**Kick-off: 10-inch FPV quadcopter**

Survey crews and long-range pilots want a ready-built four-rotor aircraft that carries a useful load and is flown by radio through a nose camera. They now assemble such aircraft from loose parts, and repairs cost them flying days. We plan 10,000 a year, sold without battery.

**Targets**
- Payload: 3 kg, besides the customer's 1.2 kg battery.
- Full thrust, in bursts: at least twice the loaded weight.
- Mass without battery: 1.25 kg at most.
- Floor area with the propellers turning: within 650 x 600 mm.
- Camera: set by hand from level to at least 35 degrees up.
- Knocks: 50 N sideways at any motor, or upward at the nose, leaves no lasting bend.
- Repair: a broken arm is changed without scrapping the rest of the frame.
- Use: outdoors in dry weather.
- Works cost: 230 euros at most.

**It must accept**
- A six-cell lithium pack, 22.2 V nominal and 25.2 V full, on an XT60 plug rated 60 A lasting. The loaded hover must stay within that rating.
- A 19 mm wide camera with M2 side threads.
- A video transmitter on a 30.5 mm square of M3 screws. Customers also fit small ones on a 20 mm square of M2.
- A 150 mm video antenna on an SMA socket, and a 150 mm wide 915 MHz dipole.
- Replacement motors with M3 screws on a 16 or 19 mm circle.

**Our shop**

We machine metal, mould plastics and build our own circuit boards. We can't cut carbon laminates, and our printers don't take soft plastics. Assembly is by hand with ordinary keys and a soldering iron, so plan for that.

**Design reasoning**

## What 3 kg asks of each rotor

Aircraft, battery and payload come to 1.1 + 1.2 + 3 = 5.3 kg, or 52 N. Each rotor carries 13 N in a hover and must reach 26 N for twice the weight. I aim higher, at 38 N, and size the frame for 42 N to leave a tenth for gusts. At full thrust the load feels 4 x 38 / 52 = 2.9 g, so the 41 N of battery and payload press on the frame with 120 N.

## Where the rotors stand

Ten-inch propellers measure 254 mm. I set the motor axes 325 mm apart across and 277 mm along. The tips then clear each other by 71 and 23 mm, and the wider gap leaves room for a slim body. Filling the permitted floor area would put the axes 396 x 346 mm apart. Each arm would grow by about 50 mm and bend twice as far under the same thrust.

The load goes on top. Slung below, it would need legs taller than itself. On top, four 10 mm foam feet under the arms are enough.

The payload stands on the battery. On a plain strip 27 mm wide they could tip or slide into the discs, which come within 35.5 mm of the centre line. So the top plate has a wing on each side, with two openings for 20 mm straps. The straps pass under the plate's middle, and between them the rubber pad is 68 mm wide to keep the load level. The openings end 34 mm from the centre line, which keeps strap and load between the discs. A sideways jolt of 1 g puts 41 N on an opening's 4 mm rim, or 41 x 22 / 8 / 5.3 mm³ = 21 MPa. Two hook-and-loop straps come in the box.

## Separate arms between two plates

A one-piece cross would save screws, but one broken arm would scrap it, and it wastes sheet. I use four loose arms, clamped at their roots between a 3 mm deck and a 3 mm bottom plate. The arm is flat and the same from both faces, so turning it over serves the other hand. One shape fits all four corners.

Two left rotors at 42 N, 162.5 mm from the centre line, bend the body with 13.7 N m. The plates' middles lie 10 mm apart, so each takes 1,370 N. On the deck's net 99 mm² over the roots that is 14 MPa. A single 3 mm plate with the same net width would see about 280 MPa.

The arm is 10.4 mm wide and 7 mm thick, with its root flare 175 mm from the motor axis. Thrust gives 42 x 175 / 85 mm³ = 87 MPa. Stiffness sets the thickness: the tip rises 3.6 mm at 7 mm thick, but would rise 9.8 mm at 5 mm.

A 2 mm brace joins the front and rear arm on each side. The arm alone would survive the 50 N side knock at 69 MPa. The brace makes its neighbour share it.

## Plates without laminate

Carbon would save an estimated 0.16 kg, but we can't cut it. The mass target leaves room for aluminium. The 2 mm top plate decides the alloy: with 120 N in the middle of its rear span, the two strips beside the cable slot see about 190 MPa. 6061 would leave little margin. 7075-T6, at about 500 MPa, leaves a factor of 2.6.

All plates are routed from sheet, tumbled and anodised. Inside corners suit cutters of 2 to 3 mm. Braces and cheeks would be cheaper stamped at this volume. I keep them on the router to avoid dies, and that saving stays open.

## Motor and propeller

The propeller sits directly on the motor's bell. A reducer would add mass and bearings at the arm's tip. At 900 rpm/V the motor gives 60 / (2π x 900) = 0.0106 N m per ampere, so 44 A lasting gives 0.47 N m. The 60 A limit gives 0.62 N m after some loss. The propeller needs an estimated 0.6 N m at 13,100 rpm for 38 N. In a loaded hover it needs 0.6 x 13 / 38 = 0.21 N m.

We buy the wound stator, 31 mm across and 15 mm high, the bearings, the magnets and the fasteners, and make the rest:
- **Base:** 7075, turned and milled. It holds two 5 x 11 x 5 mm bearings. Thrust pulls the lower one against a land in the bore, not out of its press fit.
- **Shaft:** hardened stainless steel, ground. It slides in the bearings and is pressed into the bell's cap.
- **Bell:** a 6061 cap and a mild steel ring with a 1.5 mm wall to carry the flux of fourteen magnets. Teeth on the cap space the magnets while the glue sets.

One screw and washer hold the bell down. An 8 mm hole in the arm lets both out, so the bell comes off with the motor in place.

The propellers are moulded in glass-filled nylon, in two hands.

## Boards, camera and antennas in one slim body

Eight turned 6061 posts hold the top plate 35 mm above the deck. The two boards float on silicone grommets, and their screws end 22 mm up. The lower board drives the motors and carries the capacitor on a tongue. The upper one flies the aircraft. The transmitter lies behind them on the deck, which also has the 20 mm pattern.

The camera turns between two 2.5 mm cheeks that tab into both plates. A curved slot lets it tilt from 0 to 40 degrees.

Two nylon shroud halves clip to the middle posts and leave the body's ends open to the rotors' wash. A soft mount on the rear posts holds both antennas. Our printers can't make it, so it is moulded in TPU, and 10,000 a year can carry the mould.

## Wires

Three 18 AWG leads run from each motor along its arm, under a clear PVC channel, and in below the shroud. The 12 AWG battery leads rise through the top plate's slot. The camera's wires arch to allow the tilt. Spare loops on the receiver's wires and the dipole's lead let the top plate be laid aside.

## Assembly and repair

1. Press the nuts into the deck and put the stack screws up through it.
2. Add arms, bottom plate, posts, braces and lips.
3. Screw on the finished motors and the transmitter.
4. Fit and solder the lower board, then cover the leads and add the upper board.
5. Add tail mount, camera with cheeks, shroud and top plate.
6. Add pad, antenna and feet. The propellers go on last.

To change an arm, take off the top plate, the shroud half and the upper board, and unsolder the motor leads. Then peel off the wire cover and undo four motor screws, two brace screws, one root screw and one post screw.

## Check against the brief

- **Payload, 3 kg:** the plates and arms hold by the sums above. The root joints and the straps are to be load tested.
- **Thrust, twice the weight:** to be tested. The estimate is 2.9 times. It assumes that the propeller reaches about 80% of ideal efficiency, which is high. At 60% it would give about 31 N a rotor, or 2.4 times. Full thrust also takes 4 x 0.6 x 1,372 / 22.2 = 148 A through the plug for the shafts alone, so it can last only 1.5 s.
- **Mass, 1.25 kg:** to be weighed. I estimate 1.13 kg with the two straps.
- **Floor area:** met, at 579 x 531 mm. The antennas stay inside it.
- **Camera tilt:** met, at 0 to 40 degrees.
- **Knocks:** met by calculation at the nose, but not yet shown at the arms' roots. The arm sees 69 MPa, the nose lip about 95 MPa if it takes the whole load, and the deck behind it about 72 MPa. Without the brace's help, an arm's two root screws, 12.6 mm apart, must hold 50 x 183 = 9.2 N m, or about 730 N each. Whether their clamping keeps the arm from slipping in its holes must be worked out, then tested.
- **Arm repair:** met, as each arm is a piece of its own, held by two screws at the root and two at the brace.
- **Plug, 60 A:** to be tested. Shaft power alone takes 30 A in a loaded hover, and I estimate 45 A with losses. A poorer propeller would use up that margin.
- **Interfaces:** met for plug, camera, both transmitter patterns, antennas and both motor circles. The cheeks stand 19 mm apart, and the arm's slots reach from the 16 to the 19 mm circle. A full pack's 25.2 V is within the capacitor's 35 V and the motor transistors' 40 V.
- **Dry weather:** the bearings have shields, and the boards are not sealed. Heat is to be tested.
- **Cost:** not costed. Bought parts, shop time and assembly must be added up against the 230 euros before release. One arm shape, moulded plastics and bought stators serve it. The routed braces and cheeks don't.

Weak spots:
- The motor board has no heat sink. It loses an estimated 7 W in a loaded hover and would overheat without the rotors' wash. This stays open until its temperature is measured in that hover on a hot day; if it runs too hot, it needs a heat sink.
- There is no fuse, because a blown one would drop the aircraft. Current limits must come from firmware that is still to be written. I set them at 60 A lasting, 140 A for 4 s and 240 A for 1.5 s. The two bursts warm the 12 AWG leads by 36 and 39 K, where 10 s at 140 A would add 89 K. Before release, a bench test must show that it cuts full thrust back to 60 A before plug or leads overheat and burn someone.
- The rotor discs come within 35.5 mm of the centre line, so a wide payload must be kept clear of them. The strap openings take one of up to 65 mm, and a wider one needs a mount of its own. A load or strap in a propeller could hurt someone, so each strap's end must be stuck down along its whole length, and the straps must pass their load test before release.

design.py (build123d, millimetres) builds the pieces and their assembly, and ends with product, the parts list, where each made piece names the folder of its shop programs. Its other words: bodies: what moves as one, the first standing still; joins: how the copies of a body hold; joints: a tree, each at 0 in the pose drawn; holds_by: the pair that keeps a setting, or hand, or load; stops: copies that meet at the end of a range; cables: drawn only; order: each copy with the way it comes from, and how far; show: about six seconds of the product at work; in_place: wound, tied or threaded where it sits; carries: the load of its use; yearly: how many are made in a year; spec: the ratings, loads, sizes and flows of such a product; drives: what moves each axis; tools: tool points with their payload; balances: it walks, flies, swims or balances; tolerances: datums, sizes and fits that matter, by piece. Part 1 of 2:

FILE: design.py
"""The nose points to -y; the aircraft's left side is +x."""

import math

from build123d import *


# An outline is a list of corners (x, y, radius). A HALF list is the +x side of a symmetric one.
PLATE = "aluminium 7075-T6"

# ---- Fastener holes
M3, M3_CLEAR, M3_DRILL = 3, 3.2, 2.5
M2, M2_CLEAR = 2, 2.2
PRESS_NUT_HOLE, PRESS_NUT_SHANK = 4.25, 4.2  # self-clinching nuts M3, type SP: hardened stainless steel for sheet to 90 HRB, 4.8 or more from an edge

# ---- Thicknesses, and the levels that they give
FOOT_T, ARM_T, DECK_T, BOTTOM_T, TOP_T, BRACE_T, CHEEK_T, PAD_T = 10, 7, 3, 3, 2, 2, 2.5, 2
FRONT_LIP_T, REAR_LIP_T = 2.5, 1.5
POST_H = 35
ARM_Z = FOOT_T
ARM_TOP = ARM_Z + ARM_T
DECK_TOP = ARM_TOP + DECK_T
TOP_Z = DECK_TOP + POST_H
TOP_TOP = TOP_Z + TOP_T

# ---- Rotor pattern. Each corner: name, side in x, side in y, way of turning seen from above, angle of a blade
MOTOR_X, MOTOR_Y = 162.5, 138.5
CORNERS = [("front left", 1, -1, 1, 30), ("front right", -1, -1, -1, 17), ("rear right", -1, 1, 1, 79), ("rear left", 1, 1, -1, 73.5)]

# ---- Arm: origin on the motor's axis, x outward, the brace's lug on -y
ARM_ANGLE, ARM_HALF_W = 36, 5.2
ROOT_POST_HOLE, ROOT_NUT_HOLE = (-184.5, 6.8), (-182, -5.5)
BRACE_HOLES = [(-54, -10.4), (-62, -10.4)]
ARM_HEAD = [(-15, ARM_HALF_W, 5), (-8.5, 10.6, 3), (-4, 10.2, 3), (0, 8.6, 3), (4, 10.4, 3), (9, 11, 3), (12, 8.4, 2), (21, 6.8, 12), (27.5, 2.6, 3)]
ARM_ROOT = [(-175, ARM_HALF_W, 4), (-180.5, 11, 3), (-191.4, 11, 2), (-195, 6, 2), (-195, 1, 2), (-187, -10, 3), (-178, -10, 3), (-174.5, -ARM_HALF_W, 3)]
ARM_LUG = [(-72, -ARM_HALF_W, 5), (-66, -14, 3), (-51, -14, 3), (-45, -ARM_HALF_W, 5)]
ARM_WINDOW = [(12.5, -5.2, 1.6), (23, -2, 1.6), (23, 2, 1.6), (12.5, 5.2, 1.6)]
ARM_SHAFT_HOLE = 8
MOTOR_PCD, SMALL_MOTOR_PCD, MOTOR_HOLE_ANGLE = 19, 16, 45  # the 19 and 16 mm motor patterns
FOOT_L, FOOT_W, FOOT_R, FOOT_AT = 26, 10, 3, -31.5
COVER_L, COVER_W, COVER_H, COVER_WALL, COVER_FOOT, COVER_R, COVER_AT = 102, 10.2, 4.5, 0.7, 1.3, 1.2, -101


def on_arm(x, y, sx=1, sy=1):
    """Where a point of an arm lies in the aircraft's plan."""
    c, s = math.cos(math.radians(ARM_ANGLE)), math.sin(math.radians(ARM_ANGLE))
    return sx * (MOTOR_X + x * c - y * s), sy * (MOTOR_Y + x * s + y * c)


def pair(x, y):
    return [(x, y), (-x, y)]


def four(x, y):
    return pair(x, y) + pair(x, -y)


# ---- Posts, and the 30.5 mm squares of the stack and the transmitter
POST_D, POST_WAIST, POST_END, POST_THREAD, POST_DRILLED, POST_CHAMFER = 6, 5, 6, 8, 11, 0.3
POST_SHOULDER = (POST_D - POST_WAIST) / 2  # at 45 degrees, which leads the clips and sleeves on
MID_POST = on_arm(*ROOT_POST_HOLE)
FRONT_POSTS, MID_POSTS, REAR_POSTS = pair(15.7, -90), four(*MID_POST), pair(10, 101)
POSTS = FRONT_POSTS + MID_POSTS + REAR_POSTS
ROOT_NUTS = four(*on_arm(*ROOT_NUT_HOLE))
STACK_PITCH, VTX_Y = 30.5, 66
STACK = four(STACK_PITCH / 2, STACK_PITCH / 2)
VTX_SCREWS = [(x, y + VTX_Y) for x, y in STACK]
SMALL_VTX_PITCH = 20

# ---- Deck, lips, bottom plate
NOSE_HALF = [(0, -101.8, 20), (7.3, -101, 1.6), (9, -103.8, 1.5), (12.6, -103.8, 3), (18, -97.5, 10), (20, -89.5, 5)]
DECK_HALF = NOSE_HALF + [(18.8, -85, 3), (16.5, -81, 4), (16.5, -39, 3), (22, -33.5, 3), (24.6, -26.5, 3), (21, -21.5, 3), (20, -11, 3), (17, -8, 3),
                         (17, 8, 3), (20, 11, 3), (21, 21.5, 3), (24.6, 26.5, 3), (22, 33.5, 3), (17, 39, 3), (19.6, 46, 4), (19.6, 52.5, 3), (14, 57, 3), (14, 74, 3),
                         (19.8, 78, 3), (19.8, 84, 3), (15.3, 87, 2), (14.6, 102, 3), (11, 105.5, 2), (6.5, 105.5, 1.5), (4.5, 101.5, 1.6)]
DECK_WINDOWS_HALF = [[(0, -79, 1.6), (4.5, -74, 2), (4.5, -65, 2), (0, -59, 1.6)], [(5.5, 85.5, 2), (6.8, 92, 2), (3, 97.5, 2)],
                     [(5, 54, 2), (5, 78, 2)], [(3.5, -30, 2), (3.5, -12, 2)], [(3.5, 12, 2), (3.5, 24, 2)]]
DECK_HOLES = [(7.5, [(0, -49)]), (2, pair(5, -56.5)), (10, [(0, 0)])]
FRONT_LIP_HALF = NOSE_HALF + [(18.5, -85, 2.5), (12, -85, 2.5), (8, -93, 4)]
REAR_LIP_HALF = [(4, 98, 2), (8, 94, 2), (16.8, 94.5, 1.5), (15, 103, 3), (11, 105.5, 2), (6.5, 105.5, 1.5), (4.5, 102, 1.6)]
BOTTOM_HALF_END = [(17.3, 10, 2), (20.3, 13, 3), (20.6, 19, 6), (24.6, 28.5, 3), (21.5, 33.5, 3), (12.5, 41, 3), (6, 41, 3), (3, 36.5, 3)]
STACK_ACCESS, BOTTOM_HOLE = 6, 12

# ---- Top plate and battery pad
TOP_HALF = [(0, -91, 9), (8.5, -94, 5), (9.8, -100.3, 1), (15, -99, 4), (19.9, -92, 4), (19, -87, 3), (15, -83, 3), (15, -45, 5), (16, -41, 4), (16, -37, 2.5), (38, -34, 5),
            (38, 30, 5), (16.6, 33, 3), (16.6, 40, 3), (14, 45, 3), (11.3, 84.5, 2), (15.3, 90, 1.5), (13.4, 102.5, 3), (7.4, 107.8, 1), (4.8, 106, 1), (4.8, 99, 2), (0, 95.3, 2)]
TOP_WINDOWS_HALF = [[(0, -82, 2), (4, -78, 2), (4, -51.5, 2), (0, -47.5, 2)], [(0, 39.5, 2), (5, 44.5, 2), (4.6, 74, 2), (0, 78, 2)]]
TOP_HOLES = [(7, [(0, 88.3)]), (2.5, pair(6.7, 88.3))]
# Two openings in each wing for 20 mm straps; their outer rims keep straps and load between the rotor discs
STRAP_OPENINGS, STRAP_OPENING_R = [[(14.5, -30), (34, -30), (34, -8), (14.5, -8)], [(14.5, 4), (34, 4), (34, 26), (14.5, 26)]], 2
PAD_HALF = [(0, -20, 0.5), (11, -32, 0.5), (13.5, -32, 0.5), (13.5, -7, 0.5), (34, -7, 0.5), (34, 3, 0.5), (13.5, 3, 0.5), (13.5, 28, 1), (16.5, 32, 2), (16.5, 40, 2),
            (13.3, 45, 1), (12, 69, 0.5), (6, 69, 0.5), (6, 45, 0.5), (0, 39, 0.5)]
PAD_TRIANGLES = [[(10.3, -26.5), (10.3, -9.5), (2.2, -18)], [(1.6, -13), (10, -4), (1.6, -4)], [(1.6, 0), (10, 0), (1.6, 9)],
                 [(10.3, 5), (10.3, 22.5), (2.2, 13.8)], [(1.6, 18.5), (9.6, 27), (1.6, 35)]]
PAD_TRIANGLE_R, PAD_HOLE = 0.6, 6.5

# ---- Brace: origin at the aircraft's centre
BRACE_HALF = [(112.7, 95.5, 2), (127.3, 106.1, 2), (130.4, 99.5, 2), (122.2, 34, 30)]
BRACE_SLOT = [(122.3, 74, 1.3), (124.9, 74, 1.3), (127.6, 95, 1.3), (122.3, 90.8, 1.3)]

# ---- Camera cheek: drawn in the aircraft's y, and height over the deck
CAMERA_W = 19  # the 19 mm camera mount
CHEEK = [(-104, 0, 0.5), (-69, 0, 0.5), (-69, 4, 2), (-81, 11, 6), (-84, 22, 6), (-79, 31, 3), (-79, POST_H, 0.5), (-100, POST_H, 1), (-112, 30, 3), (-112.5, 14, 8)]
CHEEK_VENTS, CHEEK_VENT = [(-97, 23), (-97, 28.5)], (9, 2.4)
TAB_L, TAB_PLAY, TOP_TAB_Y, DECK_TAB_Y = 6.5, 0.25, -89.7, -80
SLOT_RELIEF_R, SLOT_RELIEF_IN, TAB_RELIEF_R, TAB_RELIEF_IN = 1.3, 0.9, 1.1, 0.7
CHEEK_X = (CAMERA_W + CHEEK_T) / 2

# ---- Camera: origin on its pivot, looking along -y
CAMERA_AT, CAMERA_TILT, CAMERA_MOST_TILT = (0, -97, 35.5), 15, 40
TILT_SCREW = 5.5  # a second screw under each pivot runs in a curved slot
CAMERA_BACK, CAMERA_BOARD_T, CAMERA_FRONT, LENS_D, LENS_FRONT, GLASS_D = 3, 0.8, -4, 14, -13, 9.6
SCALLOP_R, SCALLOP_DEPTH, CAMERA_BOSS_R, LOCK_RING_R, LOCK_RING_L, LOCK_RING_TEETH = 3.8, 2.4, 1.6, 7.2, 2, 40
CAMERA_SCREWS, CAMERA_THREAD = [(side, z) for side in (1, -1) for z in (0, -TILT_SCREW)], 4.5  # brass inserts

# ---- Shroud: origin at the height of its parting bead
SHROUD_Z, SHROUD_X, SHROUD_HALF_L, SHROUD_HALF_H, WING_HALF_H, SHROUD_WALL, SHROUD_DRAFT = 36.5, 25, 22.5, 15, 10.5, 2, 0.6
WALL_HALF_L, KNEE_R, WING_BLEND_R, BEAD_OUT, BEAD_HALF_H = 21.5, 4, 1.8, 0.3, 0.35
CLIP_WALL, CLIP_MOUTH, CLIP_GRIP, CLIP_ROOT_R = 1, 4.3, 0.2, 0.8
CLIP_LEAD = 2.5  # the clips' ends slope toward their lips, so the posts' shoulders steer them into the waist
USB_NOTCH = 14  # in the right half, for the 12.35 x 6.5 grip of a USB-C plug

# ---- Motor, a 3115 outrunner: all its pieces have their origin under the foot
BELL_D, MOTOR_H, SEAT_Z, SEAT_D = 37, 46.5, 30.5, 17
FOOT_H, LUG_R, FOOT_HUB_D, FOOT_FILLET = 4, 3.3, 16.4, 3.2
STATOR_D, STATOR_H, STATOR_Z, STATOR_BORE, TEETH = 31, 15, 9, 13, 12
STATOR_TOP = STATOR_Z + STATOR_H
PEDESTAL_D, LAND_D, GLUE_GAP, LEAD_IN = 15, 9.8, 0.02, 0.3
YOKE_R, TOOTH_W, TIP_R, SLOT_MOUTH = 8.6, 2.6, 14.3, 1.8
TURNS, TURN_PITCH, COIL_HEAD = 4, 1.25, 1.9
BEARING_BORE, BEARING_D, BEARING_W, BEARING_SPLIT, BALL_PCD, BALL_D = 5, 11, 5, 6.9, 8, 1.6  # bearing 685
BEARING_Z = [2.5, STATOR_TOP - BEARING_W]
BEARING_PRESS, JOURNAL_PLAY = 0.014, 0.012  # the middle of an N7 seat, against a shoulder; the journal slides in the bores of 4.992 to 5.000, so the bell lifts off once its screw is out
SHAFT_FOOT = BEARING_Z[0] - 0.1  # the washer seats on the shaft's end, and leaves the bearings 0.1 of end float
RING_Z, RING_TOP, RING_WALL = 7.5, 25.5, 1.5  # the wall carries half of each magnet's flux
RING_BORE = BELL_D - 2 * RING_WALL
MAGNETS, AIR_GAP, MAGNET_ARC = 14, 0.2, 19  # north and south in turn
COMB_W, COMB_H = 1.7, 2  # the teeth on the cap that space the magnets, with play for each to slide in
COMB_Z, COMB_ANGLE = STATOR_TOP - COMB_H, 180 / MAGNETS
RIM_TOP, RIM_W, RIM_CHAMFER, CROWN_Z = 28, 1.4, 0.4, 30
RIM_BORE = BELL_D - 2 * RIM_W
CAP_ROOM_R, CAP_CEILING, CAP_HUB_D, CAP_HUB_Z, CAP_BORE = 16.1, 26.5, 12, 25, 5.5
# Each spoke is a flat web that flares from the hub to the rim, with a rib along its middle that falls from the crown to the rim's height
SPOKES, SPOKE_HUB_W, SPOKE_RIM_W, SPOKE_TOP, RIB_W, WINDOW_R = 5, 3.2, 5.8, 27.6, 1.3, 1.05
WINDOW_LEDGE = CAP_CEILING - 0.1  # the windows end on the spigot, which shows as a ledge inside the rim
SPOKE_ANGLES = [24, 34, 9, 67]  # of each corner's bell
SHAFT_D, SHAFT_THREAD_Z, SHAFT_HOLLOW, SHAFT_HOLLOW_DEPTH = 5, 36, 2, 6  # M5 propeller shaft
COLLAR_D, SHAFT_PRESS, RETAINER_THREAD, RETAINER_DRILLED = 6.8, 0.035, 6.5, 9
SLEEVE_FROM, SLEEVE_TO, SLEEVE_W, SLEEVE_H, SLEEVE_WALL, SLEEVE_RISE = -12, -35, 9.4, 4, 0.5, 2

# ---- Propeller, 10 x 5 inch: origin under the hub
BLADES, HUB_D, HUB_H, HUB_BORE, HUB_DRAFT, HUB_EDGE_R = 3, 17, 7.5, 5.1, 1, 0.4
HUB_POCKET_D, HUB_POCKET_AT, HUB_POCKET_DEPTH = 2.8, 5.5, 5.5
# Radius; leading edge across and up; trailing edge across and up; thickness. The first sections flare into the hub
BLADE = [(4.4, 6.9, 4, -6.9, 1.9, 5.2), (8.5, 6.6, 4.8, -6.6, 1.6, 4.2), (13, 7.2, 5.8, -7.2, 1.2, 3.6), (20, 8.4, 7.2, -8.5, 0.7, 3.5), (32, 9.5, 8.5, -9.9, 0.5, 3.2), (50, 10.2, 8.2, -9.3, 1.1, 2.7),
         (70, 10.4, 7.2, -7.8, 1.9, 2.2), (90, 9.3, 6.1, -6.2, 2.6, 1.8), (106, 7.5, 5.3, -5, 2.9, 1.5), (117, 5.4, 4.7, -4.2, 3, 1.2), (123, 3.4, 4.3, -3.7, 3.1, 1.1), (127, 0.4, 3.8, -3.1, 3.2, 1)]
CAMBER, TRAILING_EDGE = 0.07, 0.6  # with this camber a rotor gives 38 N for 0.6 N m at 13,100 rpm

# ---- Stack
BOARD_T, BOARD_HOLE, BOARD_R = 1.6, 4, 3
GROMMET_D, GROMMET_H, PRESS_NUT_H = 6, 9, 1.5
GROMMET_Z = [DECK_TOP + PRESS_NUT_H, DECK_TOP + PRESS_NUT_H + GROMMET_H]
ESC_Z, FC_Z = (z + (GROMMET_H - BOARD_T) / 2 for z in GROMMET_Z)
FC_SIDE = 40
ESC_SIDE, ESC_TONGUE = 44, (5, 40)  # the tongue carries the capacitor, which so floats with the board
ESC_HALF = [(ESC_SIDE / 2, -ESC_SIDE / 2, BOARD_R), (ESC_SIDE / 2, ESC_SIDE / 2, BOARD_R), (ESC_TONGUE[0], ESC_SIDE / 2, 1), (*ESC_TONGUE, 1)]
PHASE_PADS, BATTERY_PAD = [(20.2, 8.7), (20.2, 2.9), (8.8, 20.2)], (3.5, 17.7)  # a motor's three pads lie round its corner of the board
PHASE_HOLE, BATTERY_SLOT = 1.6, (2.8, 5.8)  # for 18 AWG, and for 12 AWG that lies at a slant
FC_PAD_PITCH, FC_PAD_Y = 2.2, [15.3, 18.2]
CAMERA_PADS, CAMERA_PAD_HOLE = [(3.5, 1), (4.5, 1), (4.5, 0), (3.5, 0)], 0.8  # place and row of the plated holes for the camera's wires
HARNESS_Y, ESC_HARNESS_Y, HARNESS_LOOP = -16.8, -18.6, 3.8
CAN_D, CAN_L, CAN_Y = 10, 20, 26.5
CAN_PAD, CAN_LEG, CAN_SLEEVE, CAN_HOLE = (2.5, 24.6), 0.6, 1.2, 0.9
TIE_W, TIE_T, TIE_HEAD = 2.5, 0.8, (4.4, 4.4, 3.2)

# ---- Video transmitter: origin in the middle of its screws
VTX_W, VTX_L, VTX_BASE_H, VTX_SINK_T, VTX_H, VTX_WALL, VTX_EAR_D, VTX_EAR_T = 26.6, 36.6, 4.6, 1, 11, 1, 6.6, 2
FAN_D, FAN_Y, VTX_FINS, VTX_FIN_PITCH, VTX_FIN_Y, VTX_FIN_L = 15.5, -3.5, 6, 2.9, 12, 9
VTX_SHOULDER, VTX_STEP, VTX_DIMPLE, VTX_DIMPLE_AT = (1.8, 3.6), 0.7, (3.2, 1.2), 11.8
VTX_COAX_Z, VTX_SOCKET_X, MMCX_L, MMCX_SLEEVE_L = 3.2, 6, 4.5, 14

# ---- Tail mount, in the aircraft's own coordinates, and the antennas
SMA_AT, SMA_RISE, SMA_THREAD, SMA_PITCH, SMA_HOLE, SMA_HEX, SMA_WALL = (0, 116.3, 44.8), 33, 6.35, 0.7056, 6.8, 8, 2.5  # SMA, 1/4-36
SMA_LENGTH, SMA_TAIL, SMA_NUT_H, SMA_WASHER = 9.5, 7, 2.2, (6.5, 10, 0.5)
MOUNT_SLEEVE_D, MOUNT_SLEEVE_H, MOUNT_TOP, MOUNT_ROOM_W, MOUNT_HEAD_W, MOUNT_HEAD_BACK, MOUNT_CHIN = 9.4, 27, 52, 10.4, 16, 3.5, 7
MOUNT_DRAFT, SMA_SEAT, SMA_HEX_PLAY, DIPOLE_GRIP = 0.7, 10, 0.1, 0.2
MOUNT_CORE_AT, MOUNT_CORE_D, MOUNT_CORE_TOP = (9, 109), 4.2, 45.5
# A sleeve's bore clears the post's knurl. Three soft ribs in it grip the post's foot, and each ends in a pip on its waist; both sleeves go on with about 50 N
MOUNT_BORE, MOUNT_RIBS, MOUNT_RIB_W, MOUNT_GRIP, MOUNT_RIB_LAND, MOUNT_RIB_RAMP = (7, 6.5), 3, 0.6, 0.1, 0.6, 1.2
DIPOLE_AT, DIPOLE_L, DIPOLE_HUB_D, DIPOLE_HUB_L, DIPOLE_WIRE, DIPOLE_TIP = (0, 118.5, 16), 150, 4.6, 39, 1.9, (3.2, 15)
DIPOLE_CLIP_X, DIPOLE_CLIP_W, DIPOLE_CLIP_D, DIPOLE_CLIP_MOUTH, DIPOLE_LEG_H, DIPOLE_LEG_ROOT = 14, 6.4, 9, 3.8, 12.5, (1, 4.6)
JUMPER_D, JUMPER_BEND = 1.8, 5.6
ANTENNA_L, ANTENNA_NUT, ANTENNA_STALK, ANTENNA_CAP_D, ANTENNA_CAP_L = 145, (5, 9, 16), 4, 17, 22
ANTENNA_SLEEVE = [(0, 6.6), (9, 6.6), (11, 5.4), (18, 5.4), (19, 4.4)]  # way along the stalk, diameter
ANTENNA_LEAN, ANTENNA_BEND_R, ANTENNA_ROLL = 9, 60, -10  # the semi-rigid stalk is bent by hand at its plug, toward the aircraft's left
RECEIVER, RECEIVER_AT, RECEIVER_TIE_Y = (10, 18, 3.4), (-7.3, 71.5), 71  # it leaves 18 mm of the slot free for the battery plug
RAIL_EDGE = -4.5  # the slot's side at the tie

# ---- Battery plug, XT60: origin at the foot of its boot
PLUG_AT, PLUG_WAY, PLUG_ACROSS = (-8.7, 82.5, 69), (-0.25, 0.83, 0.5), (-0.83, 0.08, -0.55)
PLUG_W, PLUG_T, PLUG_L, BOOT_L, PLUG_PIN_PITCH, PLUG_PIN_D, PLUG_MOUTH = 15.8, 8.1, 15, 12, 7.2, 3.5, 8
BATTERY_WIRE, MOTOR_WIRE, SIGNAL_WIRE = 4.2, 2.4, 0.9

UP = (Align.CENTER, Align.CENTER, Align.MIN)
DOWN = (Align.CENTER, Align.CENTER, Align.MAX)


def mirrored(half):
    """The whole outline from its +x side."""
    return half + [(-x, y, r) for x, y, r in reversed(half) if x]


def outline(corners):
    """A face with straight sides and an arc at each corner."""
    edges, ends = [], []
    for before, (x, y, radius), after in zip(corners[-1:] + corners[:-1], corners, corners[1:] + corners[:1]):
        at = Vector(x, y)
        back, on = (Vector(*before[:2]) - at).normalized(), (Vector(*after[:2]) - at).normalized()
        half = math.radians(back.get_angle(on)) / 2
        ends.append((at + back * (radius / math.tan(half)), at + on * (radius / math.tan(half))))
        if radius:
            edges.append(Edge.make_three_point_arc(ends[-1][0], at + (back + on).normalized() * (radius / math.sin(half) - radius), ends[-1][1]))
    edges += [Edge.make_line(a[1], b[0]) for a, b in zip(ends, ends[1:] + ends[:1])]
    face = Face(Wire(edges))
    return face if face.normal_at().Z > 0 else -face


def section(points):
    """The half section (radius, height) of a turned piece."""
    return Plane.XZ * outline([(r, z, 0) for r, z in points])


def tab_slot():
    """The slot for a cheek's tab, with a relief in each corner."""
    wide, long = CHEEK_T + TAB_PLAY, TAB_L + TAB_PLAY
    with BuildSketch() as slot:
        Rectangle(wide, long)
        with GridLocations(wide - 2 * SLOT_RELIEF_IN, long - 2 * SLOT_RELIEF_IN, 2, 2):
            Circle(SLOT_RELIEF_R)
    return slot.sketch


# ================================================================ Frame plates
def make_arm():
    head = [(x, -y, r) for x, y, r in ARM_HEAD] + ARM_HEAD[::-1]
    with BuildPart() as arm:
        with BuildSketch():
            add(outline(head + ARM_ROOT + ARM_LUG))
            add(outline(ARM_WINDOW), mode=Mode.SUBTRACT)
            with PolarLocations((MOTOR_PCD + SMALL_MOTOR_PCD) / 4, 4, MOTOR_HOLE_ANGLE):
                SlotCenterToCenter((MOTOR_PCD - SMALL_MOTOR_PCD) / 2, M3_CLEAR, mode=Mode.SUBTRACT)
        extrude(amount=ARM_T / 2, both=True)
        Hole(ARM_SHAFT_HOLE / 2)
        with Locations(ROOT_POST_HOLE, ROOT_NUT_HOLE, *BRACE_HOLES):
            Hole(M3_CLEAR / 2)
    return arm.part


def make_deck():
    slot = tab_slot()
    with BuildPart() as deck:
        with BuildSketch():
            add(outline(mirrored(DECK_HALF)))
            add([outline(mirrored(half)) for half in DECK_WINDOWS_HALF], mode=Mode.SUBTRACT)
            with Locations(*pair(CHEEK_X, DECK_TAB_Y)):
                add(slot, mode=Mode.SUBTRACT)
        extrude(amount=DECK_T)
        small_vtx = [(x, y + VTX_Y) for x, y in four(SMALL_VTX_PITCH / 2, SMALL_VTX_PITCH / 2)]
        for d, places in DECK_HOLES + [(M3_CLEAR, POSTS + VTX_SCREWS), (PRESS_NUT_HOLE, ROOT_NUTS + STACK), (M2_CLEAR, small_vtx)]:
            with Locations(*places):
                Hole(d / 2)
    return deck.part


def make_bottom_plate():
    with BuildPart() as plate:
        extrude(outline(mirrored([(x, -y, r) for x, y, r in BOTTOM_HALF_END[::-1]] + BOTTOM_HALF_END)), BOTTOM_T)
        for d, places in [(M3_CLEAR, MID_POSTS + ROOT_NUTS), (STACK_ACCESS, STACK), (BOTTOM_HOLE, [(0, 0)])]:
            with Locations(*places):
                Hole(d / 2)
    return plate.part


def make_top_plate():
    slot = tab_slot()
    with BuildPart() as plate:
        with BuildSketch():
            add(outline(mirrored(TOP_HALF)))
            add([outline(mirrored(half)) for half in TOP_WINDOWS_HALF], mode=Mode.SUBTRACT)
            add([outline([(side * x, y, STRAP_OPENING_R) for x, y in corners]) for corners in STRAP_OPENINGS for side in (1, -1)], mode=Mode.SUBTRACT)
            with Locations(*pair(CHEEK_X, TOP_TAB_Y)):
                add(slot, mode=Mode.SUBTRACT)
        extrude(amount=TOP_T)
        for d, places in TOP_HOLES + [(M3_CLEAR, POSTS)]:
            with Locations(*places):
                Hole(d / 2)
    return plate.part


def make_front_lip():
    with BuildPart() as lip:
        extrude(outline(mirrored(FRONT_LIP_HALF)), FRONT_LIP_T)
        with Locations(*FRONT_POSTS):
            Hole(M3_CLEAR / 2)
    return lip.part


def make_rear_lip():
    with BuildPart() as lip:
        extrude(outline(mirrored(REAR_LIP_HALF)), REAR_LIP_T)
        with Locations(*REAR_POSTS):
            Hole(M3_CLEAR / 2)
    return lip.part


def make_brace():
    def other_end(corners):
        return [(x, -y, r) for x, y, r in corners[::-1]]

    with BuildPart() as brace:
        with BuildSketch():
            add(outline(BRACE_HALF + other_end(BRACE_HALF)))
            add([outline(BRACE_SLOT), outline(other_end(BRACE_SLOT))], mode=Mode.SUBTRACT)
        extrude(amount=BRACE_T)
        with Locations(*[on_arm(*hole, 1, sy) for hole in BRACE_HOLES for sy in (1, -1)]):
            Hole(PRESS_NUT_HOLE / 2)
    return brace.part


def make_cheek():
    pivot = (CAMERA_AT[1], CAMERA_AT[2] - DECK_TOP)
    with BuildPart() as cheek:
        with BuildSketch():
            add(outline(CHEEK))
            for y, root, out in [(TOP_TAB_Y, POST_H, TOP_T), (DECK_TAB_Y, 0, -DECK_T)]:
                with Locations((y, root + out / 2)):
                    Rectangle(TAB_L, abs(out))
                with Locations(*[(y + side * (TAB_L / 2 + TAB_RELIEF_IN), root + math.copysign(TAB_RELIEF_IN, out)) for side in (1, -1)]):
                    Circle(TAB_RELIEF_R, mode=Mode.SUBTRACT)
            with Locations(*CHEEK_VENTS):
                SlotOverall(*CHEEK_VENT, mode=Mode.SUBTRACT)
            with BuildLine(mode=Mode.PRIVATE) as swing:
                CenterArc(pivot, TILT_SCREW, -90 - CAMERA_MOST_TILT + 1, CAMERA_MOST_TILT - 2)
            SlotArc(swing.edge(), M2_CLEAR, mode=Mode.SUBTRACT)
        extrude(amount=CHEEK_T / 2, both=True)
        with Locations(pivot):
            Hole(M2_CLEAR / 2)
    return cheek.part


# ================================================================ Posts, shroud, covers and pads
def drill_point(d):
    return d / 2 / math.tan(math.radians(59))


def make_post():
    r, waist, c = POST_D / 2, POST_WAIST / 2, POST_CHAMFER
    end = [(0, POST_DRILLED + drill_point(M3_DRILL)), (M3_DRILL / 2, POST_DRILLED), (M3_DRILL / 2, POST_THREAD), (M3 / 2, POST_THREAD), (M3 / 2, 0),
           (r - c, 0), (r, c), (r, POST_END - POST_SHOULDER), (waist, POST_END)]
    with BuildPart() as post:  # both ends are knurled; the knurl is not drawn
        revolve(section(end + [(x, POST_H - z) for x, z in end[::-1]]), Axis.Z)
    return post.part


def shroud_plan(out=0.0):
    """Side wall and wings seen from above; out moves their outer face."""
    knee, clip = Vector(SHROUD_X + out, SHROUD_HALF_L + out / 2), Vector(*MID_POST)
    end = clip + Vector(POST_WAIST / 2 + CLIP_WALL * 0.6 - out * 2, SHROUD_WALL * 0.45 + out * 3.4)
    inner_knee = Vector(SHROUD_X - SHROUD_WALL, SHROUD_HALF_L - SHROUD_WALL * 0.4)
    inner_end = clip + Vector(POST_WAIST / 2, -SHROUD_WALL * 0.65)
    half = [(p.X, p.Y, r) for p, r in [(knee, KNEE_R + out), (end, 0), (inner_end, 0), (inner_knee, KNEE_R - SHROUD_WALL)]]
    return outline(half + [(x, -y, r) for x, y, r in half[::-1]])


def shroud_half(notch=0):
    clips, clip_r = [MID_POST, (MID_POST[0], -MID_POST[1])], POST_WAIST / 2 + CLIP_WALL
    with BuildSketch() as wings:
        add(shroud_plan())
        with Locations(*clips):
            Circle(clip_r)
        fillet([v for v in wings.vertices() if math.dist((v.X, abs(v.Y)), MID_POST) < clip_r + 0.01], CLIP_ROOT_R)
        with Locations(*clips):
            Circle((POST_WAIST - CLIP_GRIP) / 2, mode=Mode.SUBTRACT)
            Rectangle(POST_D, CLIP_MOUTH, align=(Align.MAX, Align.CENTER), mode=Mode.SUBTRACT)
        with Locations(*[(x - POST_WAIST / 2, y) for x, y in clips]):
            Rectangle(POST_D, 2 * POST_D, align=(Align.MAX, Align.CENTER), mode=Mode.SUBTRACT)
    above, lips = SHROUD_HALF_H + 1, MID_POST[0] - POST_WAIST / 2
    with BuildPart() as shroud:
        extrude(wings.sketch, SHROUD_HALF_H, taper=SHROUD_DRAFT)
        for way in (1, -1):  # the wings are lower than the wall, and blend into its ends
            step = [(WALL_HALF_L - 0.3, above, 0), (WALL_HALF_L, WING_HALF_H, WING_BLEND_R), (2 * MID_POST[1], WING_HALF_H, 0), (2 * MID_POST[1], above, 0)]
            extrude(Plane.YZ * outline([(way * y, z, r) for y, z, r in step]), 2 * SHROUD_X, mode=Mode.SUBTRACT)
        slope = [(lips - 1, WING_HALF_H - CLIP_LEAD, 0), (lips + POST_WAIST + 1, WING_HALF_H, 0), (lips + POST_WAIST + 1, above, 0), (lips - 1, above, 0)]
        extrude(Plane.XZ * outline(slope), 2 * MID_POST[1], both=True, mode=Mode.SUBTRACT)
        extrude(shroud_plan(BEAD_OUT), BEAD_HALF_H)
        mirror(about=Plane.XY)
        if notch:
            extrude(Plane.YZ * outline(mirrored([(notch / 2 + 0.5, -above, 0), (notch / 2, -BEAD_HALF_H - 0.05, 1.5)])), 2 * SHROUD_X, mode=Mode.SUBTRACT)
    return shroud.part


def make_left_shroud():
    return shroud_half()


def make_right_shroud():
    return shroud_half(USB_NOTCH)


def sma_plane(along=0.0):
    """The face that the antenna socket stands on, moved along the antenna."""
    rise = math.radians(SMA_RISE)
    return Plane(SMA_AT, x_dir=(1, 0, 0), z_dir=(0, math.cos(rise), math.sin(rise))).offset(along)


def dipole_leg(way):
    """From the mount's side down to a clip."""
    (x, y), (_, dipole_y, dipole_z) = REAR_POSTS[0], DIPOLE_AT
    with BuildPart() as leg:
        with BuildSketch(Plane.XZ.offset(-y - DIPOLE_LEG_ROOT[1])):
            with Locations((way * (x + DIPOLE_LEG_ROOT[0]), DECK_TOP + 0.1)):
                Rectangle(DIPOLE_CLIP_W, DIPOLE_LEG_H, align=(Align.CENTER, Align.MIN))
        with BuildSketch(Plane.XZ.offset(-dipole_y)):
            with Locations((way * DIPOLE_CLIP_X, dipole_z)):
                Rectangle(DIPOLE_CLIP_W - 0.4, DIPOLE_CLIP_D - 0.8)
        loft()
    return leg.part


def socket_room():
    """A slot for the cables, whose sides keep the antenna socket's hexagon from turning"""
    y, side = REAR_POSTS[0][1], (SMA_HEX + SMA_HEX_PLAY) / 2
    low, high = (sma_plane(-SMA_WALL).from_local_coords((0, way * SMA_SEAT / 2)) for way in (1, -1))
    draft = (low.Y - y) * math.tan(math.radians(MOUNT_DRAFT))
    with BuildPart() as room:
        extrude(Plane.YZ * outline([(y, DECK_TOP, 0), (low.Y, DECK_TOP, 0), (low.Y, low.Z, 0), (high.Y, high.Z, 0), (y, high.Z + draft, 0)]), SMA_HEX, both=True)
        extrude(outline(mirrored([(side + draft, y, 0), (side, low.Y, 0)])), TOP_Z, mode=Mode.INTERSECT)
    return room.part


def sleeve_bore():
    foot, waist, wall, top = (POST_D - MOUNT_GRIP) / 2, POST_WAIST / 2, MOUNT_BORE[0] / 2, MOUNT_SLEEVE_H
    rib = [(wall, 0), (foot, 1), (foot, top - MOUNT_RIB_LAND - MOUNT_RIB_RAMP), (waist, top - MOUNT_RIB_LAND), (waist, top), (wall + 0.5, top), (wall + 0.5, 0)]
    with BuildPart() as bore:
        Cone(wall, MOUNT_BORE[1] / 2, top, align=UP)
        for k in range(MOUNT_RIBS):
            extrude(Rot(0, 0, 90 + 360 * k / MOUNT_RIBS) * section(rib), MOUNT_RIB_W / 2, both=True, mode=Mode.SUBTRACT)
    return bore.part


def mount_core():
    """A blind hole from below in each thick side of the mount"""
    with BuildPart() as core:
        with Locations((0, 0, MOUNT_CORE_TOP)):
            Cone(MOUNT_CORE_D / 2 + MOUNT_CORE_TOP * math.tan(math.radians(MOUNT_DRAFT)), MOUNT_CORE_D / 2, MOUNT_CORE_TOP, align=DOWN)
        fillet(core.edges().sort_by(Axis.Z)[-1], 1.5)
    return core.part


def mount_side():
    """The mount's body seen from the side."""
    y, sleeve_top = REAR_POSTS[0][1], DECK_TOP + MOUNT_SLEEVE_H
    chin, brow = (sma_plane().from_local_coords((0, down)) for down in (MOUNT_CHIN, (SMA_AT[2] - MOUNT_TOP) / math.cos(math.radians(SMA_RISE))))
    return Plane.YZ * outline([(y, DECK_TOP, 0), (y + MOUNT_SLEEVE_D / 2, DECK_TOP, 0), (y + 9.5, DECK_TOP + 7, 0), (chin.Y, chin.Z, 1.5), (brow.Y, MOUNT_TOP, 1.5),
                               (y + MOUNT_HEAD_BACK, MOUNT_TOP + 0.15, 0), (y + MOUNT_HEAD_BACK, sleeve_top, 0), (y, sleeve_top, 0)])


def make_tail_mount():
    (x, y), r, chin = REAR_POSTS[0], MOUNT_SLEEVE_D / 2, sma_plane().from_local_coords((0, MOUNT_CHIN))
    sleeve_top, (_, dipole_y, dipole_z), side = DECK_TOP + MOUNT_SLEEVE_H, DIPOLE_AT, mount_side()
    plan = [(x + r - 0.2, y, 0), (x + r - 0.7, y + 10, 2), (MOUNT_HEAD_W / 2, chin.Y + 1, 0)]
    front = [(x + r + 1, DECK_TOP - 1, 0), (x + r + 1, sleeve_top - 1.7, 0), (MOUNT_HEAD_W / 2, MOUNT_TOP + 0.7, 0)]
    legs, room, bore, core = [dipole_leg(way) for way in (1, -1)], socket_room(), sleeve_bore(), mount_core()
    with BuildPart() as mount:
        extrude(side, x + r, both=True)
        extrude(outline(mirrored(plan)), TOP_Z, mode=Mode.INTERSECT)
        extrude(Plane.XZ.offset(-y) * outline(mirrored(front)), -MOUNT_SLEEVE_H, taper=MOUNT_DRAFT, mode=Mode.INTERSECT)
        with Locations(*[(px, py, DECK_TOP) for px, py in REAR_POSTS]):
            Cylinder(r, MOUNT_SLEEVE_H, align=UP)
        add(legs)
        with Locations(*[(px, dipole_y, dipole_z) for px in (DIPOLE_CLIP_X, -DIPOLE_CLIP_X)]):
            Cylinder(DIPOLE_CLIP_D / 2, DIPOLE_CLIP_W, rotation=(0, 90, 0))
        with Locations(DIPOLE_AT):
            Cylinder((DIPOLE_HUB_D - DIPOLE_GRIP) / 2, DIPOLE_HUB_L, rotation=(0, 90, 0), mode=Mode.SUBTRACT)
            Box(DIPOLE_HUB_L, DIPOLE_CLIP_D, DIPOLE_CLIP_MOUTH, align=(Align.CENTER, Align.MIN, Align.CENTER), mode=Mode.SUBTRACT)
        with BuildSketch(Plane.YZ):  # the clips' lead-in, 35 degrees a side
            with Locations((dipole_y, dipole_z)):
                Triangle(a=DIPOLE_CLIP_D, B=55, C=55, align=(Align.CENTER, Align.MAX), rotation=90)
        extrude(amount=DIPOLE_HUB_L / 2, both=True, mode=Mode.SUBTRACT)
        add(room, mode=Mode.SUBTRACT)
        with Locations((0, y, DECK_TOP)):
            Cylinder(MOUNT_ROOM_W / 2, POST_H, align=UP, mode=Mode.SUBTRACT)
        with Locations(sma_plane()):
            Cylinder(SMA_HOLE / 2, 2 * SMA_WALL, mode=Mode.SUBTRACT)
        with Locations(*[(px, py, DECK_TOP) for px, py in REAR_POSTS]):
            add(bore, mode=Mode.SUBTRACT)
        with Locations(*[(px, py + POST_WAIST / 2, sleeve_top) for px, py in REAR_POSTS]):  # the rear rib runs on to the post's shoulder, so the mount can't ride up
            Box(MOUNT_RIB_W, MOUNT_HEAD_BACK, POST_H - POST_END - MOUNT_SLEEVE_H, align=(Align.CENTER, Align.MIN, Align.MIN))
        with Locations(*pair(*MOUNT_CORE_AT)):
            add(core, mode=Mode.SUBTRACT)
    return mount.part


def cover_section():
    out, inside = COVER_W / 2, COVER_W / 2 - COVER_WALL
    half = [(out, COVER_H, COVER_R), (out, 0, 0), (out - COVER_FOOT, 0, 0), (out - COVER_FOOT, COVER_WALL, 0), (inside, COVER_WALL, 0), (inside, COVER_H - COVER_WALL, COVER_R - COVER_WALL)]
    return outline(mirrored(half))


def make_wire_cover():
    with BuildPart() as cover:
        extrude(Plane.YZ * cover_section(), COVER_L / 2, both=True)
    return cover.part


def make_battery_pad():
    with BuildPart() as pad:
        with BuildSketch():
            add(outline(mirrored(PAD_HALF)))
            add([outline([(side * x, y, PAD_TRIANGLE_R) for x, y in corners]) for corners in PAD_TRIANGLES for side in (1, -1)], mode=Mode.SUBTRACT)
        extrude(amount=PAD_T)
        with Locations(*pair(*MID_POST)):
            Hole(PAD_HOLE / 2)
    return pad.part


def make_foot():
    with BuildPart() as foot:
        with BuildSketch():
            RectangleRounded(FOOT_L, FOOT_W, FOOT_R)
        extrude(amount=FOOT_T)
    return foot.part


# ================================================================ Motor
def motor_foot():
    """Four lugs round a hub; the leads leave between two of them."""
    with BuildSketch() as foot:
        Circle(FOOT_HUB_D / 2)
        with PolarLocations(0, 2, MOTOR_HOLE_ANGLE, 180):
            SlotCenterToCenter(MOTOR_PCD, 2 * LUG_R)
        fillet([v for v in foot.vertices() if math.hypot(v.X, v.Y) < FOOT_HUB_D / 2 + 0.1], FOOT_FILLET)
    return foot.sketch


def make_motor_base():
    tube, seat, land, c = STATOR_BORE / 2 - GLUE_GAP, (BEARING_D - BEARING_PRESS) / 2, LAND_D / 2, LEAD_IN
    low, high = BEARING_Z[0] + BEARING_W, BEARING_Z[1]
    foot = motor_foot()
    with BuildPart() as base:
        extrude(foot, FOOT_H)
        revolve(section([(0, FOOT_H), (PEDESTAL_D / 2, FOOT_H), (PEDESTAL_D / 2, STATOR_Z), (tube, STATOR_Z), (tube, STATOR_TOP - c), (tube - c, STATOR_TOP), (0, STATOR_TOP)]), Axis.Z)
        revolve(section([(0, 0), (seat + c, 0), (seat, c), (seat, low), (land, low), (land, high), (seat, high), (seat, STATOR_TOP - c), (seat + c, STATOR_TOP), (0, STATOR_TOP)]), Axis.Z, mode=Mode.SUBTRACT)
        with PolarLocations(MOTOR_PCD / 2, 4, MOTOR_HOLE_ANGLE):
            Cylinder(M3 / 2, FOOT_H, align=UP, mode=Mode.SUBTRACT)
    return base.part


def make_stator():
    with BuildPart() as stator:
        with BuildSketch(Plane.XY.offset(STATOR_Z)):
            Circle(STATOR_D / 2)
            Circle(TIP_R, mode=Mode.SUBTRACT)
            with PolarLocations(TIP_R, TEETH, 180 / TEETH):
                Rectangle(2 * TOOTH_W, SLOT_MOUTH, mode=Mode.SUBTRACT)
            with PolarLocations(0, TEETH):
                Rectangle(TIP_R + 0.3, TOOTH_W, align=(Align.MIN, Align.CENTER))
            Circle(YOKE_R)
            Circle(STATOR_BORE / 2, mode=Mode.SUBTRACT)
        extrude(amount=STATOR_H)
    return stator.part


def make_winding():
    first, middle = YOKE_R + 0.4, STATOR_Z + STATOR_H / 2
    with BuildPart() as coil:
        for turn in range(TURNS):
            r = first + turn * TURN_PITCH
            with BuildSketch(Plane.YZ.offset(r)):
                with Locations((0, middle)):
                    SlotOverall(STATOR_H + 2 * COIL_HEAD, 2 * r * math.tan(math.pi / TEETH) - 0.3, rotation=90)
            extrude(amount=TURN_PITCH - 0.25)
        with BuildSketch(Plane.YZ.offset(first + 0.1)):
            with Locations((0, middle)):
                SlotOverall(STATOR_H + 2 * COIL_HEAD - 0.9, TOOTH_W + 1.4, rotation=90)
        extrude(amount=TURNS * TURN_PITCH - 0.5)
        with Locations((first, 0, middle)):
            Box(2 * first, TOOTH_W, STATOR_H, mode=Mode.SUBTRACT)
    with BuildPart() as winding:
        with PolarLocations(0, TEETH):
            add(coil.part)
        low = STATOR_Z - COIL_HEAD
        revolve(section([(first + 0.2, low - 0.8), (first + 2, low - 0.8), (first + 2, low + 0.3), (first + 0.2, low + 0.3)]), Axis.Z)  # links between the coils
        with Locations((SLEEVE_FROM + 1, 0, SLEEVE_RISE + 0.3)):  # the three ends, where the leads are soldered on
            Box(2, SLEEVE_W - 2, low - SLEEVE_RISE - 0.6, align=UP)
    return winding.part


def make_lead_sleeve():
    with BuildPart() as sleeve:
        for wall, mode in [(0, Mode.ADD), (SLEEVE_WALL, Mode.SUBTRACT)]:
            for x, rise in [(SLEEVE_FROM, SLEEVE_RISE), (SLEEVE_TO, 0)]:
                with BuildSketch(Plane.YZ.offset(x)):
                    with Locations((0, SLEEVE_H / 2 + rise)):
                        SlotOverall(SLEEVE_W - 2 * wall, SLEEVE_H - 2 * wall)
            loft(mode=mode)
    return sleeve.part


def cap_gaps(hub_w, rim_w):
    """What lies between the seat, the rim and five bars of these widths; the first bar is on +x."""
    hub, rim = SEAT_D / 2, RIM_BORE / 2
    with BuildSketch() as gaps:
        Circle(rim)
        Circle(hub, mode=Mode.SUBTRACT)
        with PolarLocations(0, SPOKES):
            Polygon((hub - 1, -hub_w / 2), (rim, -rim_w / 2), (rim + 1, 0), (rim, rim_w / 2), (hub - 1, hub_w / 2), align=None, mode=Mode.SUBTRACT)
        fillet(gaps.vertices(), WINDOW_R)
    return gaps.sketch

def make_bell_cap():
    bore, rim, spigot, c = CAP_BORE / 2, BELL_D / 2, RING_BORE / 2 - GLUE_GAP, LEAD_IN
    recesses, windows = cap_gaps(RIB_W, RIB_W), cap_gaps(SPOKE_HUB_W, SPOKE_RIM_W)
    with BuildPart() as cap:
        revolve(section([(bore + c, CAP_HUB_Z), (CAP_HUB_D / 2, CAP_HUB_Z), (CAP_HUB_D / 2, CAP_CEILING), (CAP_ROOM_R, CAP_CEILING), (CAP_ROOM_R, COMB_Z), (spigot - c, COMB_Z),
                         (spigot, COMB_Z + c), (spigot, RING_TOP), (rim, RING_TOP), (rim, RIM_TOP - RIM_CHAMFER), (rim - RIM_CHAMFER, RIM_TOP), (RIM_BORE / 2, RIM_TOP),
                         (SEAT_D / 2, CROWN_Z), (SEAT_D / 2, SEAT_Z), (bore, SEAT_Z), (bore, CAP_HUB_Z + c)]), Axis.Z)
        for gaps, floor in [(recesses, SPOKE_TOP), (windows, WINDOW_LEDGE)]:
            extrude(Pos(0, 0, floor) * gaps, SEAT_Z - floor, dir=(0, 0, 1), mode=Mode.SUBTRACT)
        with BuildSketch(Plane.XY.offset(COMB_Z)):  # a pocket for each magnet's end
            Circle(rim)
            with PolarLocations(CAP_ROOM_R, MAGNETS, COMB_ANGLE):
                Rectangle(3 * COMB_W, COMB_W, mode=Mode.SUBTRACT)
        extrude(amount=COMB_H, mode=Mode.SUBTRACT)
    return cap.part


def make_flux_ring():
    out, bore, c = BELL_D / 2, RING_BORE / 2, LEAD_IN
    with BuildPart() as ring:
        revolve(section([(bore, RING_Z), (out - c, RING_Z), (out, RING_Z + c), (out, RING_TOP), (bore + c, RING_TOP), (bore, RING_TOP - c)]), Axis.Z)
    return ring.part


def make_magnet():
    inner, outer = STATOR_D / 2 + AIR_GAP, RING_BORE / 2 - GLUE_GAP
    with BuildPart() as magnet:
        revolve(Rot(0, 0, -MAGNET_ARC / 2) * section([(inner, STATOR_Z), (outer, STATOR_Z), (outer, STATOR_TOP), (inner, STATOR_TOP)]), Axis.Z, MAGNET_ARC)
    return magnet.part


def make_shaft():
    r, journal, seat, foot, c = SHAFT_D / 2, (BEARING_BORE - JOURNAL_PLAY) / 2, (CAP_BORE + SHAFT_PRESS) / 2, SHAFT_FOOT, LEAD_IN
    hollow, drilled, seat_top = MOTOR_H - SHAFT_HOLLOW_DEPTH, foot + RETAINER_DRILLED, SEAT_Z - c
    with BuildPart() as shaft:
        revolve(section([(M3 / 2, foot), (journal - c, foot), (journal, foot + c), (journal, STATOR_TOP), (COLLAR_D / 2, STATOR_TOP), (COLLAR_D / 2, CAP_HUB_Z), (seat, CAP_HUB_Z), (seat, seat_top - 2 * c),
                         (r, seat_top), (r, MOTOR_H - 2 * c), (r - 2 * c, MOTOR_H), (SHAFT_HOLLOW / 2, MOTOR_H), (SHAFT_HOLLOW / 2, hollow), (0, hollow - drill_point(SHAFT_HOLLOW)),
                         (0, drilled + drill_point(M3_DRILL)), (M3_DRILL / 2, drilled), (M3_DRILL / 2, foot + RETAINER_THREAD), (M3 / 2, foot + RETAINER_THREAD)]), Axis.Z)
    return shaft.part


def make_ring(bore, outside, height):
    """A washer, or a ring of a bearing."""
    with BuildPart() as ring:
        Cylinder(outside / 2, height, align=UP)
        Hole(bore / 2)
    return ring.part


def make_bearing_inner_ring():
    with BuildPart() as ring:
        add(make_ring(BEARING_BORE, BEARING_SPLIT, BEARING_W))
        with Locations((0, 0, BEARING_W / 2)):  # the raceway
            Torus(BALL_PCD / 2, BALL_D / 2 + 0.02, mode=Mode.SUBTRACT)
    return ring.part


def make_bearing_outer_ring():
    with BuildPart() as ring:
        add(make_ring(BEARING_SPLIT + 0.1, BEARING_D, BEARING_W))
        with Locations((0, 0, BEARING_W / 2)):  # its balls, drawn as one hoop
            Torus(BALL_PCD / 2, BALL_D / 2)
    return ring.part


# ================================================================ Propellers
def mean_line(row, way, t):
    """The middle of a blade's section, t from 0 at the leading to 1 at the trailing edge."""
    r, lead_y, lead_z, trail_y, trail_z, _ = row
    return Vector(r, way * (lead_y + (trail_y - lead_y) * t), lead_z + (trail_z - lead_z) * t + 4 * CAMBER * (lead_y - trail_y) * t * (1 - t))


def blade_section(row, way):
    """A NACA four-digit section with a blunt trailing edge."""
    def skin(u):
        t = u * u
        half = 5 * row[5] * (0.2969 * abs(u) - 0.126 * t - 0.3516 * t**2 + 0.2843 * t**3 - 0.1036 * t**4) + TRAILING_EDGE / 2 * t
        return mean_line(row, way, t) + Vector(0, 0, math.copysign(half, u))

    points = [skin(k / 6) for k in range(-6, 7)]
    return Face(Wire([Edge.make_spline(points, parameters=list(range(len(points)))), Edge.make_line(points[-1], points[0])]))


def propeller(way):
    """way is 1 for a propeller that turns anticlockwise seen from above, -1 for its mirror image."""
    lean = math.tan(math.radians(HUB_DRAFT))
    with BuildPart() as blade:
        loft([blade_section(row, way) for row in BLADE])
    with BuildPart() as prop:
        Cone(HUB_D / 2, HUB_D / 2 - lean * HUB_H, HUB_H, align=UP, rotation=(0, 0, 180 / BLADES))
        fillet(prop.edges().sort_by(Axis.Z)[-1], HUB_EDGE_R)
        with PolarLocations(0, BLADES):
            add(blade.part)
        Hole(HUB_BORE / 2)
        with PolarLocations(HUB_POCKET_AT, 2 * BLADES, 90 / BLADES):  # a rib between two pockets runs to each blade
            Cone(HUB_POCKET_D / 2, HUB_POCKET_D / 2 - lean * HUB_POCKET_DEPTH, HUB_POCKET_DEPTH, align=UP, mode=Mode.SUBTRACT)
    return prop.part


def make_propeller_ccw():
    return propeller(1)


def make_propeller_cw():
    return propeller(-1)


# ================================================================ Stack
def make_speed_controller():
    with BuildPart() as board:
        with BuildSketch():
            add(outline(mirrored(ESC_HALF)))
            with Locations(*pair(*BATTERY_PAD)):
                SlotOverall(*BATTERY_SLOT[::-1], rotation=90, mode=Mode.SUBTRACT)
        extrude(amount=BOARD_T)
        for d, places in [(BOARD_HOLE, STACK), (CAN_HOLE, pair(*CAN_PAD)), (PHASE_HOLE, [at for pad in PHASE_PADS for at in four(*pad)])]:
            with Locations(*places):
                Hole(d / 2)
    return board.part


def make_flight_controller():
    with BuildPart() as board:
        with BuildSketch():
            RectangleRounded(FC_SIDE, FC_SIDE, BOARD_R)
        extrude(amount=BOARD_T)
        with Locations(*STACK):
            Hole(BOARD_HOLE / 2)
        with Locations(*[(k * FC_PAD_PITCH, -FC_PAD_Y[row]) for k, row in CAMERA_PADS]):
            Hole(CAMERA_PAD_HOLE / 2)
    return board.part


def make_grommet():
    r, neck, low = GROMMET_D / 2, BOARD_HOLE / 2, (GROMMET_H - BOARD_T) / 2
    half = [(M3 / 2, 0), (r - 0.6, 0), (r, 1), (r, low), (neck, low)]
    with BuildPart() as grommet:
        revolve(section(half + [(x, GROMMET_H - z) for x, z in half[::-1]]), Axis.Z)
    return grommet.part


def make_capacitor():
    board = -CAN_D / 2
    with BuildPart() as can:
        with BuildSketch(Plane.XZ):
            Circle(CAN_D / 2)
        extrude(amount=-CAN_L)
        fillet(can.edges().filter_by(GeomType.CIRCLE), 0.6)
        for x, y in pair(*CAN_PAD):  # each leg bends down to the board in its sleeve, and goes through it bare
            with BuildLine() as leg:
                FilletPolyline((x, 0, 0), (x, y - CAN_Y, 0), (x, y - CAN_Y, board), radius=CAN_SLEEVE)
            with BuildSketch(Plane.XZ):
                with Locations((x, 0)):
                    Circle(CAN_SLEEVE / 2)
            sweep(path=leg.wire())
            with Locations((x, y - CAN_Y, board)):
                Cylinder(CAN_LEG / 2, BOARD_T + 0.8, align=DOWN)
    return can.part


def cable_tie(held, head):
    """A tie drawn tight round the outline held (x, z, radius), with its head at (x, z)."""
    with BuildPart() as tie:
        with BuildSketch(Plane.XZ):
            inside = add(outline(held))
            offset(amount=TIE_T)
            add(inside, mode=Mode.SUBTRACT)
        extrude(amount=TIE_W / 2, both=True)
        with Locations((head[0], 0, head[1])):
            Box(*TIE_HEAD, align=DOWN)
    return tie.part


def make_capacitor_tie():
    r, top = CAN_D / 2, BOARD_T + CAN_D
    return cable_tie([(r, 0, 0), (r, top, r - 0.01), (-r, top, r - 0.01), (-r, 0, 0)], (0, 0))


def plug_section(grow=0.0):
    """The XT60's outline; its two chamfers are on the minus side."""
    w, t = PLUG_W / 2 + grow, PLUG_T / 2 + grow
    return outline([(w, -t, 0.5), (w, t, 0.5), (2.6 - w, t, 0.5), (-w, t - 2.6, 0.5), (-w, 2.6 - t, 0.5), (2.6 - w, -t, 0.5)])


def make_plug():
    with BuildPart() as plug:
        extrude(Pos(0, 0, BOOT_L) * plug_section(), PLUG_L)
        extrude(Pos(0, 0, BOOT_L) * plug_section(0.3), 1.2)
        extrude(Pos(0, 0, BOOT_L + PLUG_L) * plug_section(-0.8), -PLUG_MOUTH, mode=Mode.SUBTRACT)
        with Locations(*pair(PLUG_PIN_PITCH / 2, 0)):
            Hole(PLUG_PIN_D / 2)
    return plug.part


def make_plug_pin():
    top, r = BOOT_L + PLUG_L - 1, PLUG_PIN_D / 2
    with BuildPart() as pin:
        revolve(section([(0, BOOT_L - 4), (r, BOOT_L - 4), (r, top - 0.5), (r - 0.5, top), (r - 1, top), (r - 1, top - 5), (0, top - 5)]), Axis.Z)
    return pin.part


def make_plug_boot():
    with BuildPart() as boot:
        loft([plug_section(-0.5), Pos(0, 0, BOOT_L) * plug_section(0.3)])
        with Locations(*pair(PLUG_PIN_PITCH / 2, 0)):
            Hole(BATTERY_WIRE / 2 + 0.2)
    return boot.part


# ================================================================ Camera
def make_camera():
    with BuildPart() as camera:
        with BuildSketch(Plane.XZ.offset(-CAMERA_BACK)):
            RectangleRounded(CAMERA_W, CAMERA_W, 1.5)
        extrude(amount=CAMERA_BACK - CAMERA_FRONT)
        chamfer(camera.edges().group_by(Axis.Y)[0], 1.2)
        with BuildSketch(Plane.XZ.offset(-CAMERA_FRONT)):  # a scallop in each corner of the front
            with GridLocations(CAMERA_W - 3, CAMERA_W - 3, 2, 2):
                Circle(SCALLOP_R)
        extrude(amount=-SCALLOP_DEPTH, mode=Mode.SUBTRACT)
        with Locations((0, CAMERA_FRONT + 1, 0)):  # a boss at each side
            Cylinder(CAMERA_BOSS_R, CAMERA_W - 0.4, rotation=(0, 90, 0))
        barrel = [(0, CAMERA_FRONT), (LOCK_RING_R, CAMERA_FRONT), (LOCK_RING_R, CAMERA_FRONT - LOCK_RING_L), (6, CAMERA_FRONT - LOCK_RING_L), (6, LENS_FRONT + 4), (LENS_D / 2, LENS_FRONT + 4),
                  (LENS_D / 2, LENS_FRONT + 0.4), (LENS_D / 2 - 0.4, LENS_FRONT), (GLASS_D / 2, LENS_FRONT), (GLASS_D / 2, LENS_FRONT + 1.5), (0, LENS_FRONT + 1.5)]
        revolve(outline([(r, y, 0) for r, y in barrel]), Axis.Y)
        with BuildSketch(Plane.XZ.offset(LOCK_RING_L - CAMERA_FRONT)):  # the lock ring's knurl
            with PolarLocations(LOCK_RING_R, LOCK_RING_TEETH):
                Rectangle(0.5, 0.5, rotation=45)
        extrude(amount=-1, mode=Mode.SUBTRACT)
        with Locations(*[(side * CAMERA_W / 2, 0, z) for side, z in CAMERA_SCREWS]):
            Cylinder(M2 / 2, 2 * CAMERA_THREAD, rotation=(0, 90, 0), mode=Mode.SUBTRACT)
    return camera.part


def make_camera_lens():
    with BuildPart() as lens:
        with BuildSketch():
            with BuildLine():
                Polyline((0, LENS_FRONT - 0.2), (0, LENS_FRONT + 1.5), (GLASS_D / 2, LENS_FRONT + 1.5), (GLASS_D / 2, LENS_FRONT + 0.8))
                TangentArc((0, LENS_FRONT - 0.2), (GLASS_D / 2, LENS_FRONT + 0.8), tangent=(1, 0))
            make_face()
        revolve(axis=Axis.Y)
    return lens.part


def make_camera_board():
    with BuildPart() as board:
        with BuildSketch(Plane.XZ.offset(-CAMERA_BACK)):
            RectangleRounded(CAMERA_W - 0.4, CAMERA_W - 0.4, 1.5)
        extrude(amount=-CAMERA_BOARD_T)
    return board.part


def make_camera_sockets():
    with BuildPart() as sockets:
        for x, wide, deep in [(5.8, 5.8, 4.5), (0.9, 4.2, 3.2)]:
            with Locations((x, CAMERA_BACK + CAMERA_BOARD_T, CAMERA_W / 2 - 2.2)):
                Box(wide, deep, 3.2, align=(Align.CENTER, Align.MIN, Align.CENTER))
    return sockets.part


# ================================================================ Video transmitter
def vtx_plan(inset=0.0):
    return outline([(x, y, 2.5 - inset) for x, y in [(VTX_W / 2 - inset, inset - VTX_L / 2), (VTX_W / 2 - inset, VTX_L / 2 - inset), (inset - VTX_W / 2, VTX_L / 2 - inset), (inset - VTX_W / 2, inset - VTX_L / 2)]])


VTX_TABS = four(VTX_W / 2 - VTX_WALL / 2, 4)
VTX_CASE_SCREWS = four(VTX_W / 2 - 3.2, VTX_L / 2 - 2.2)
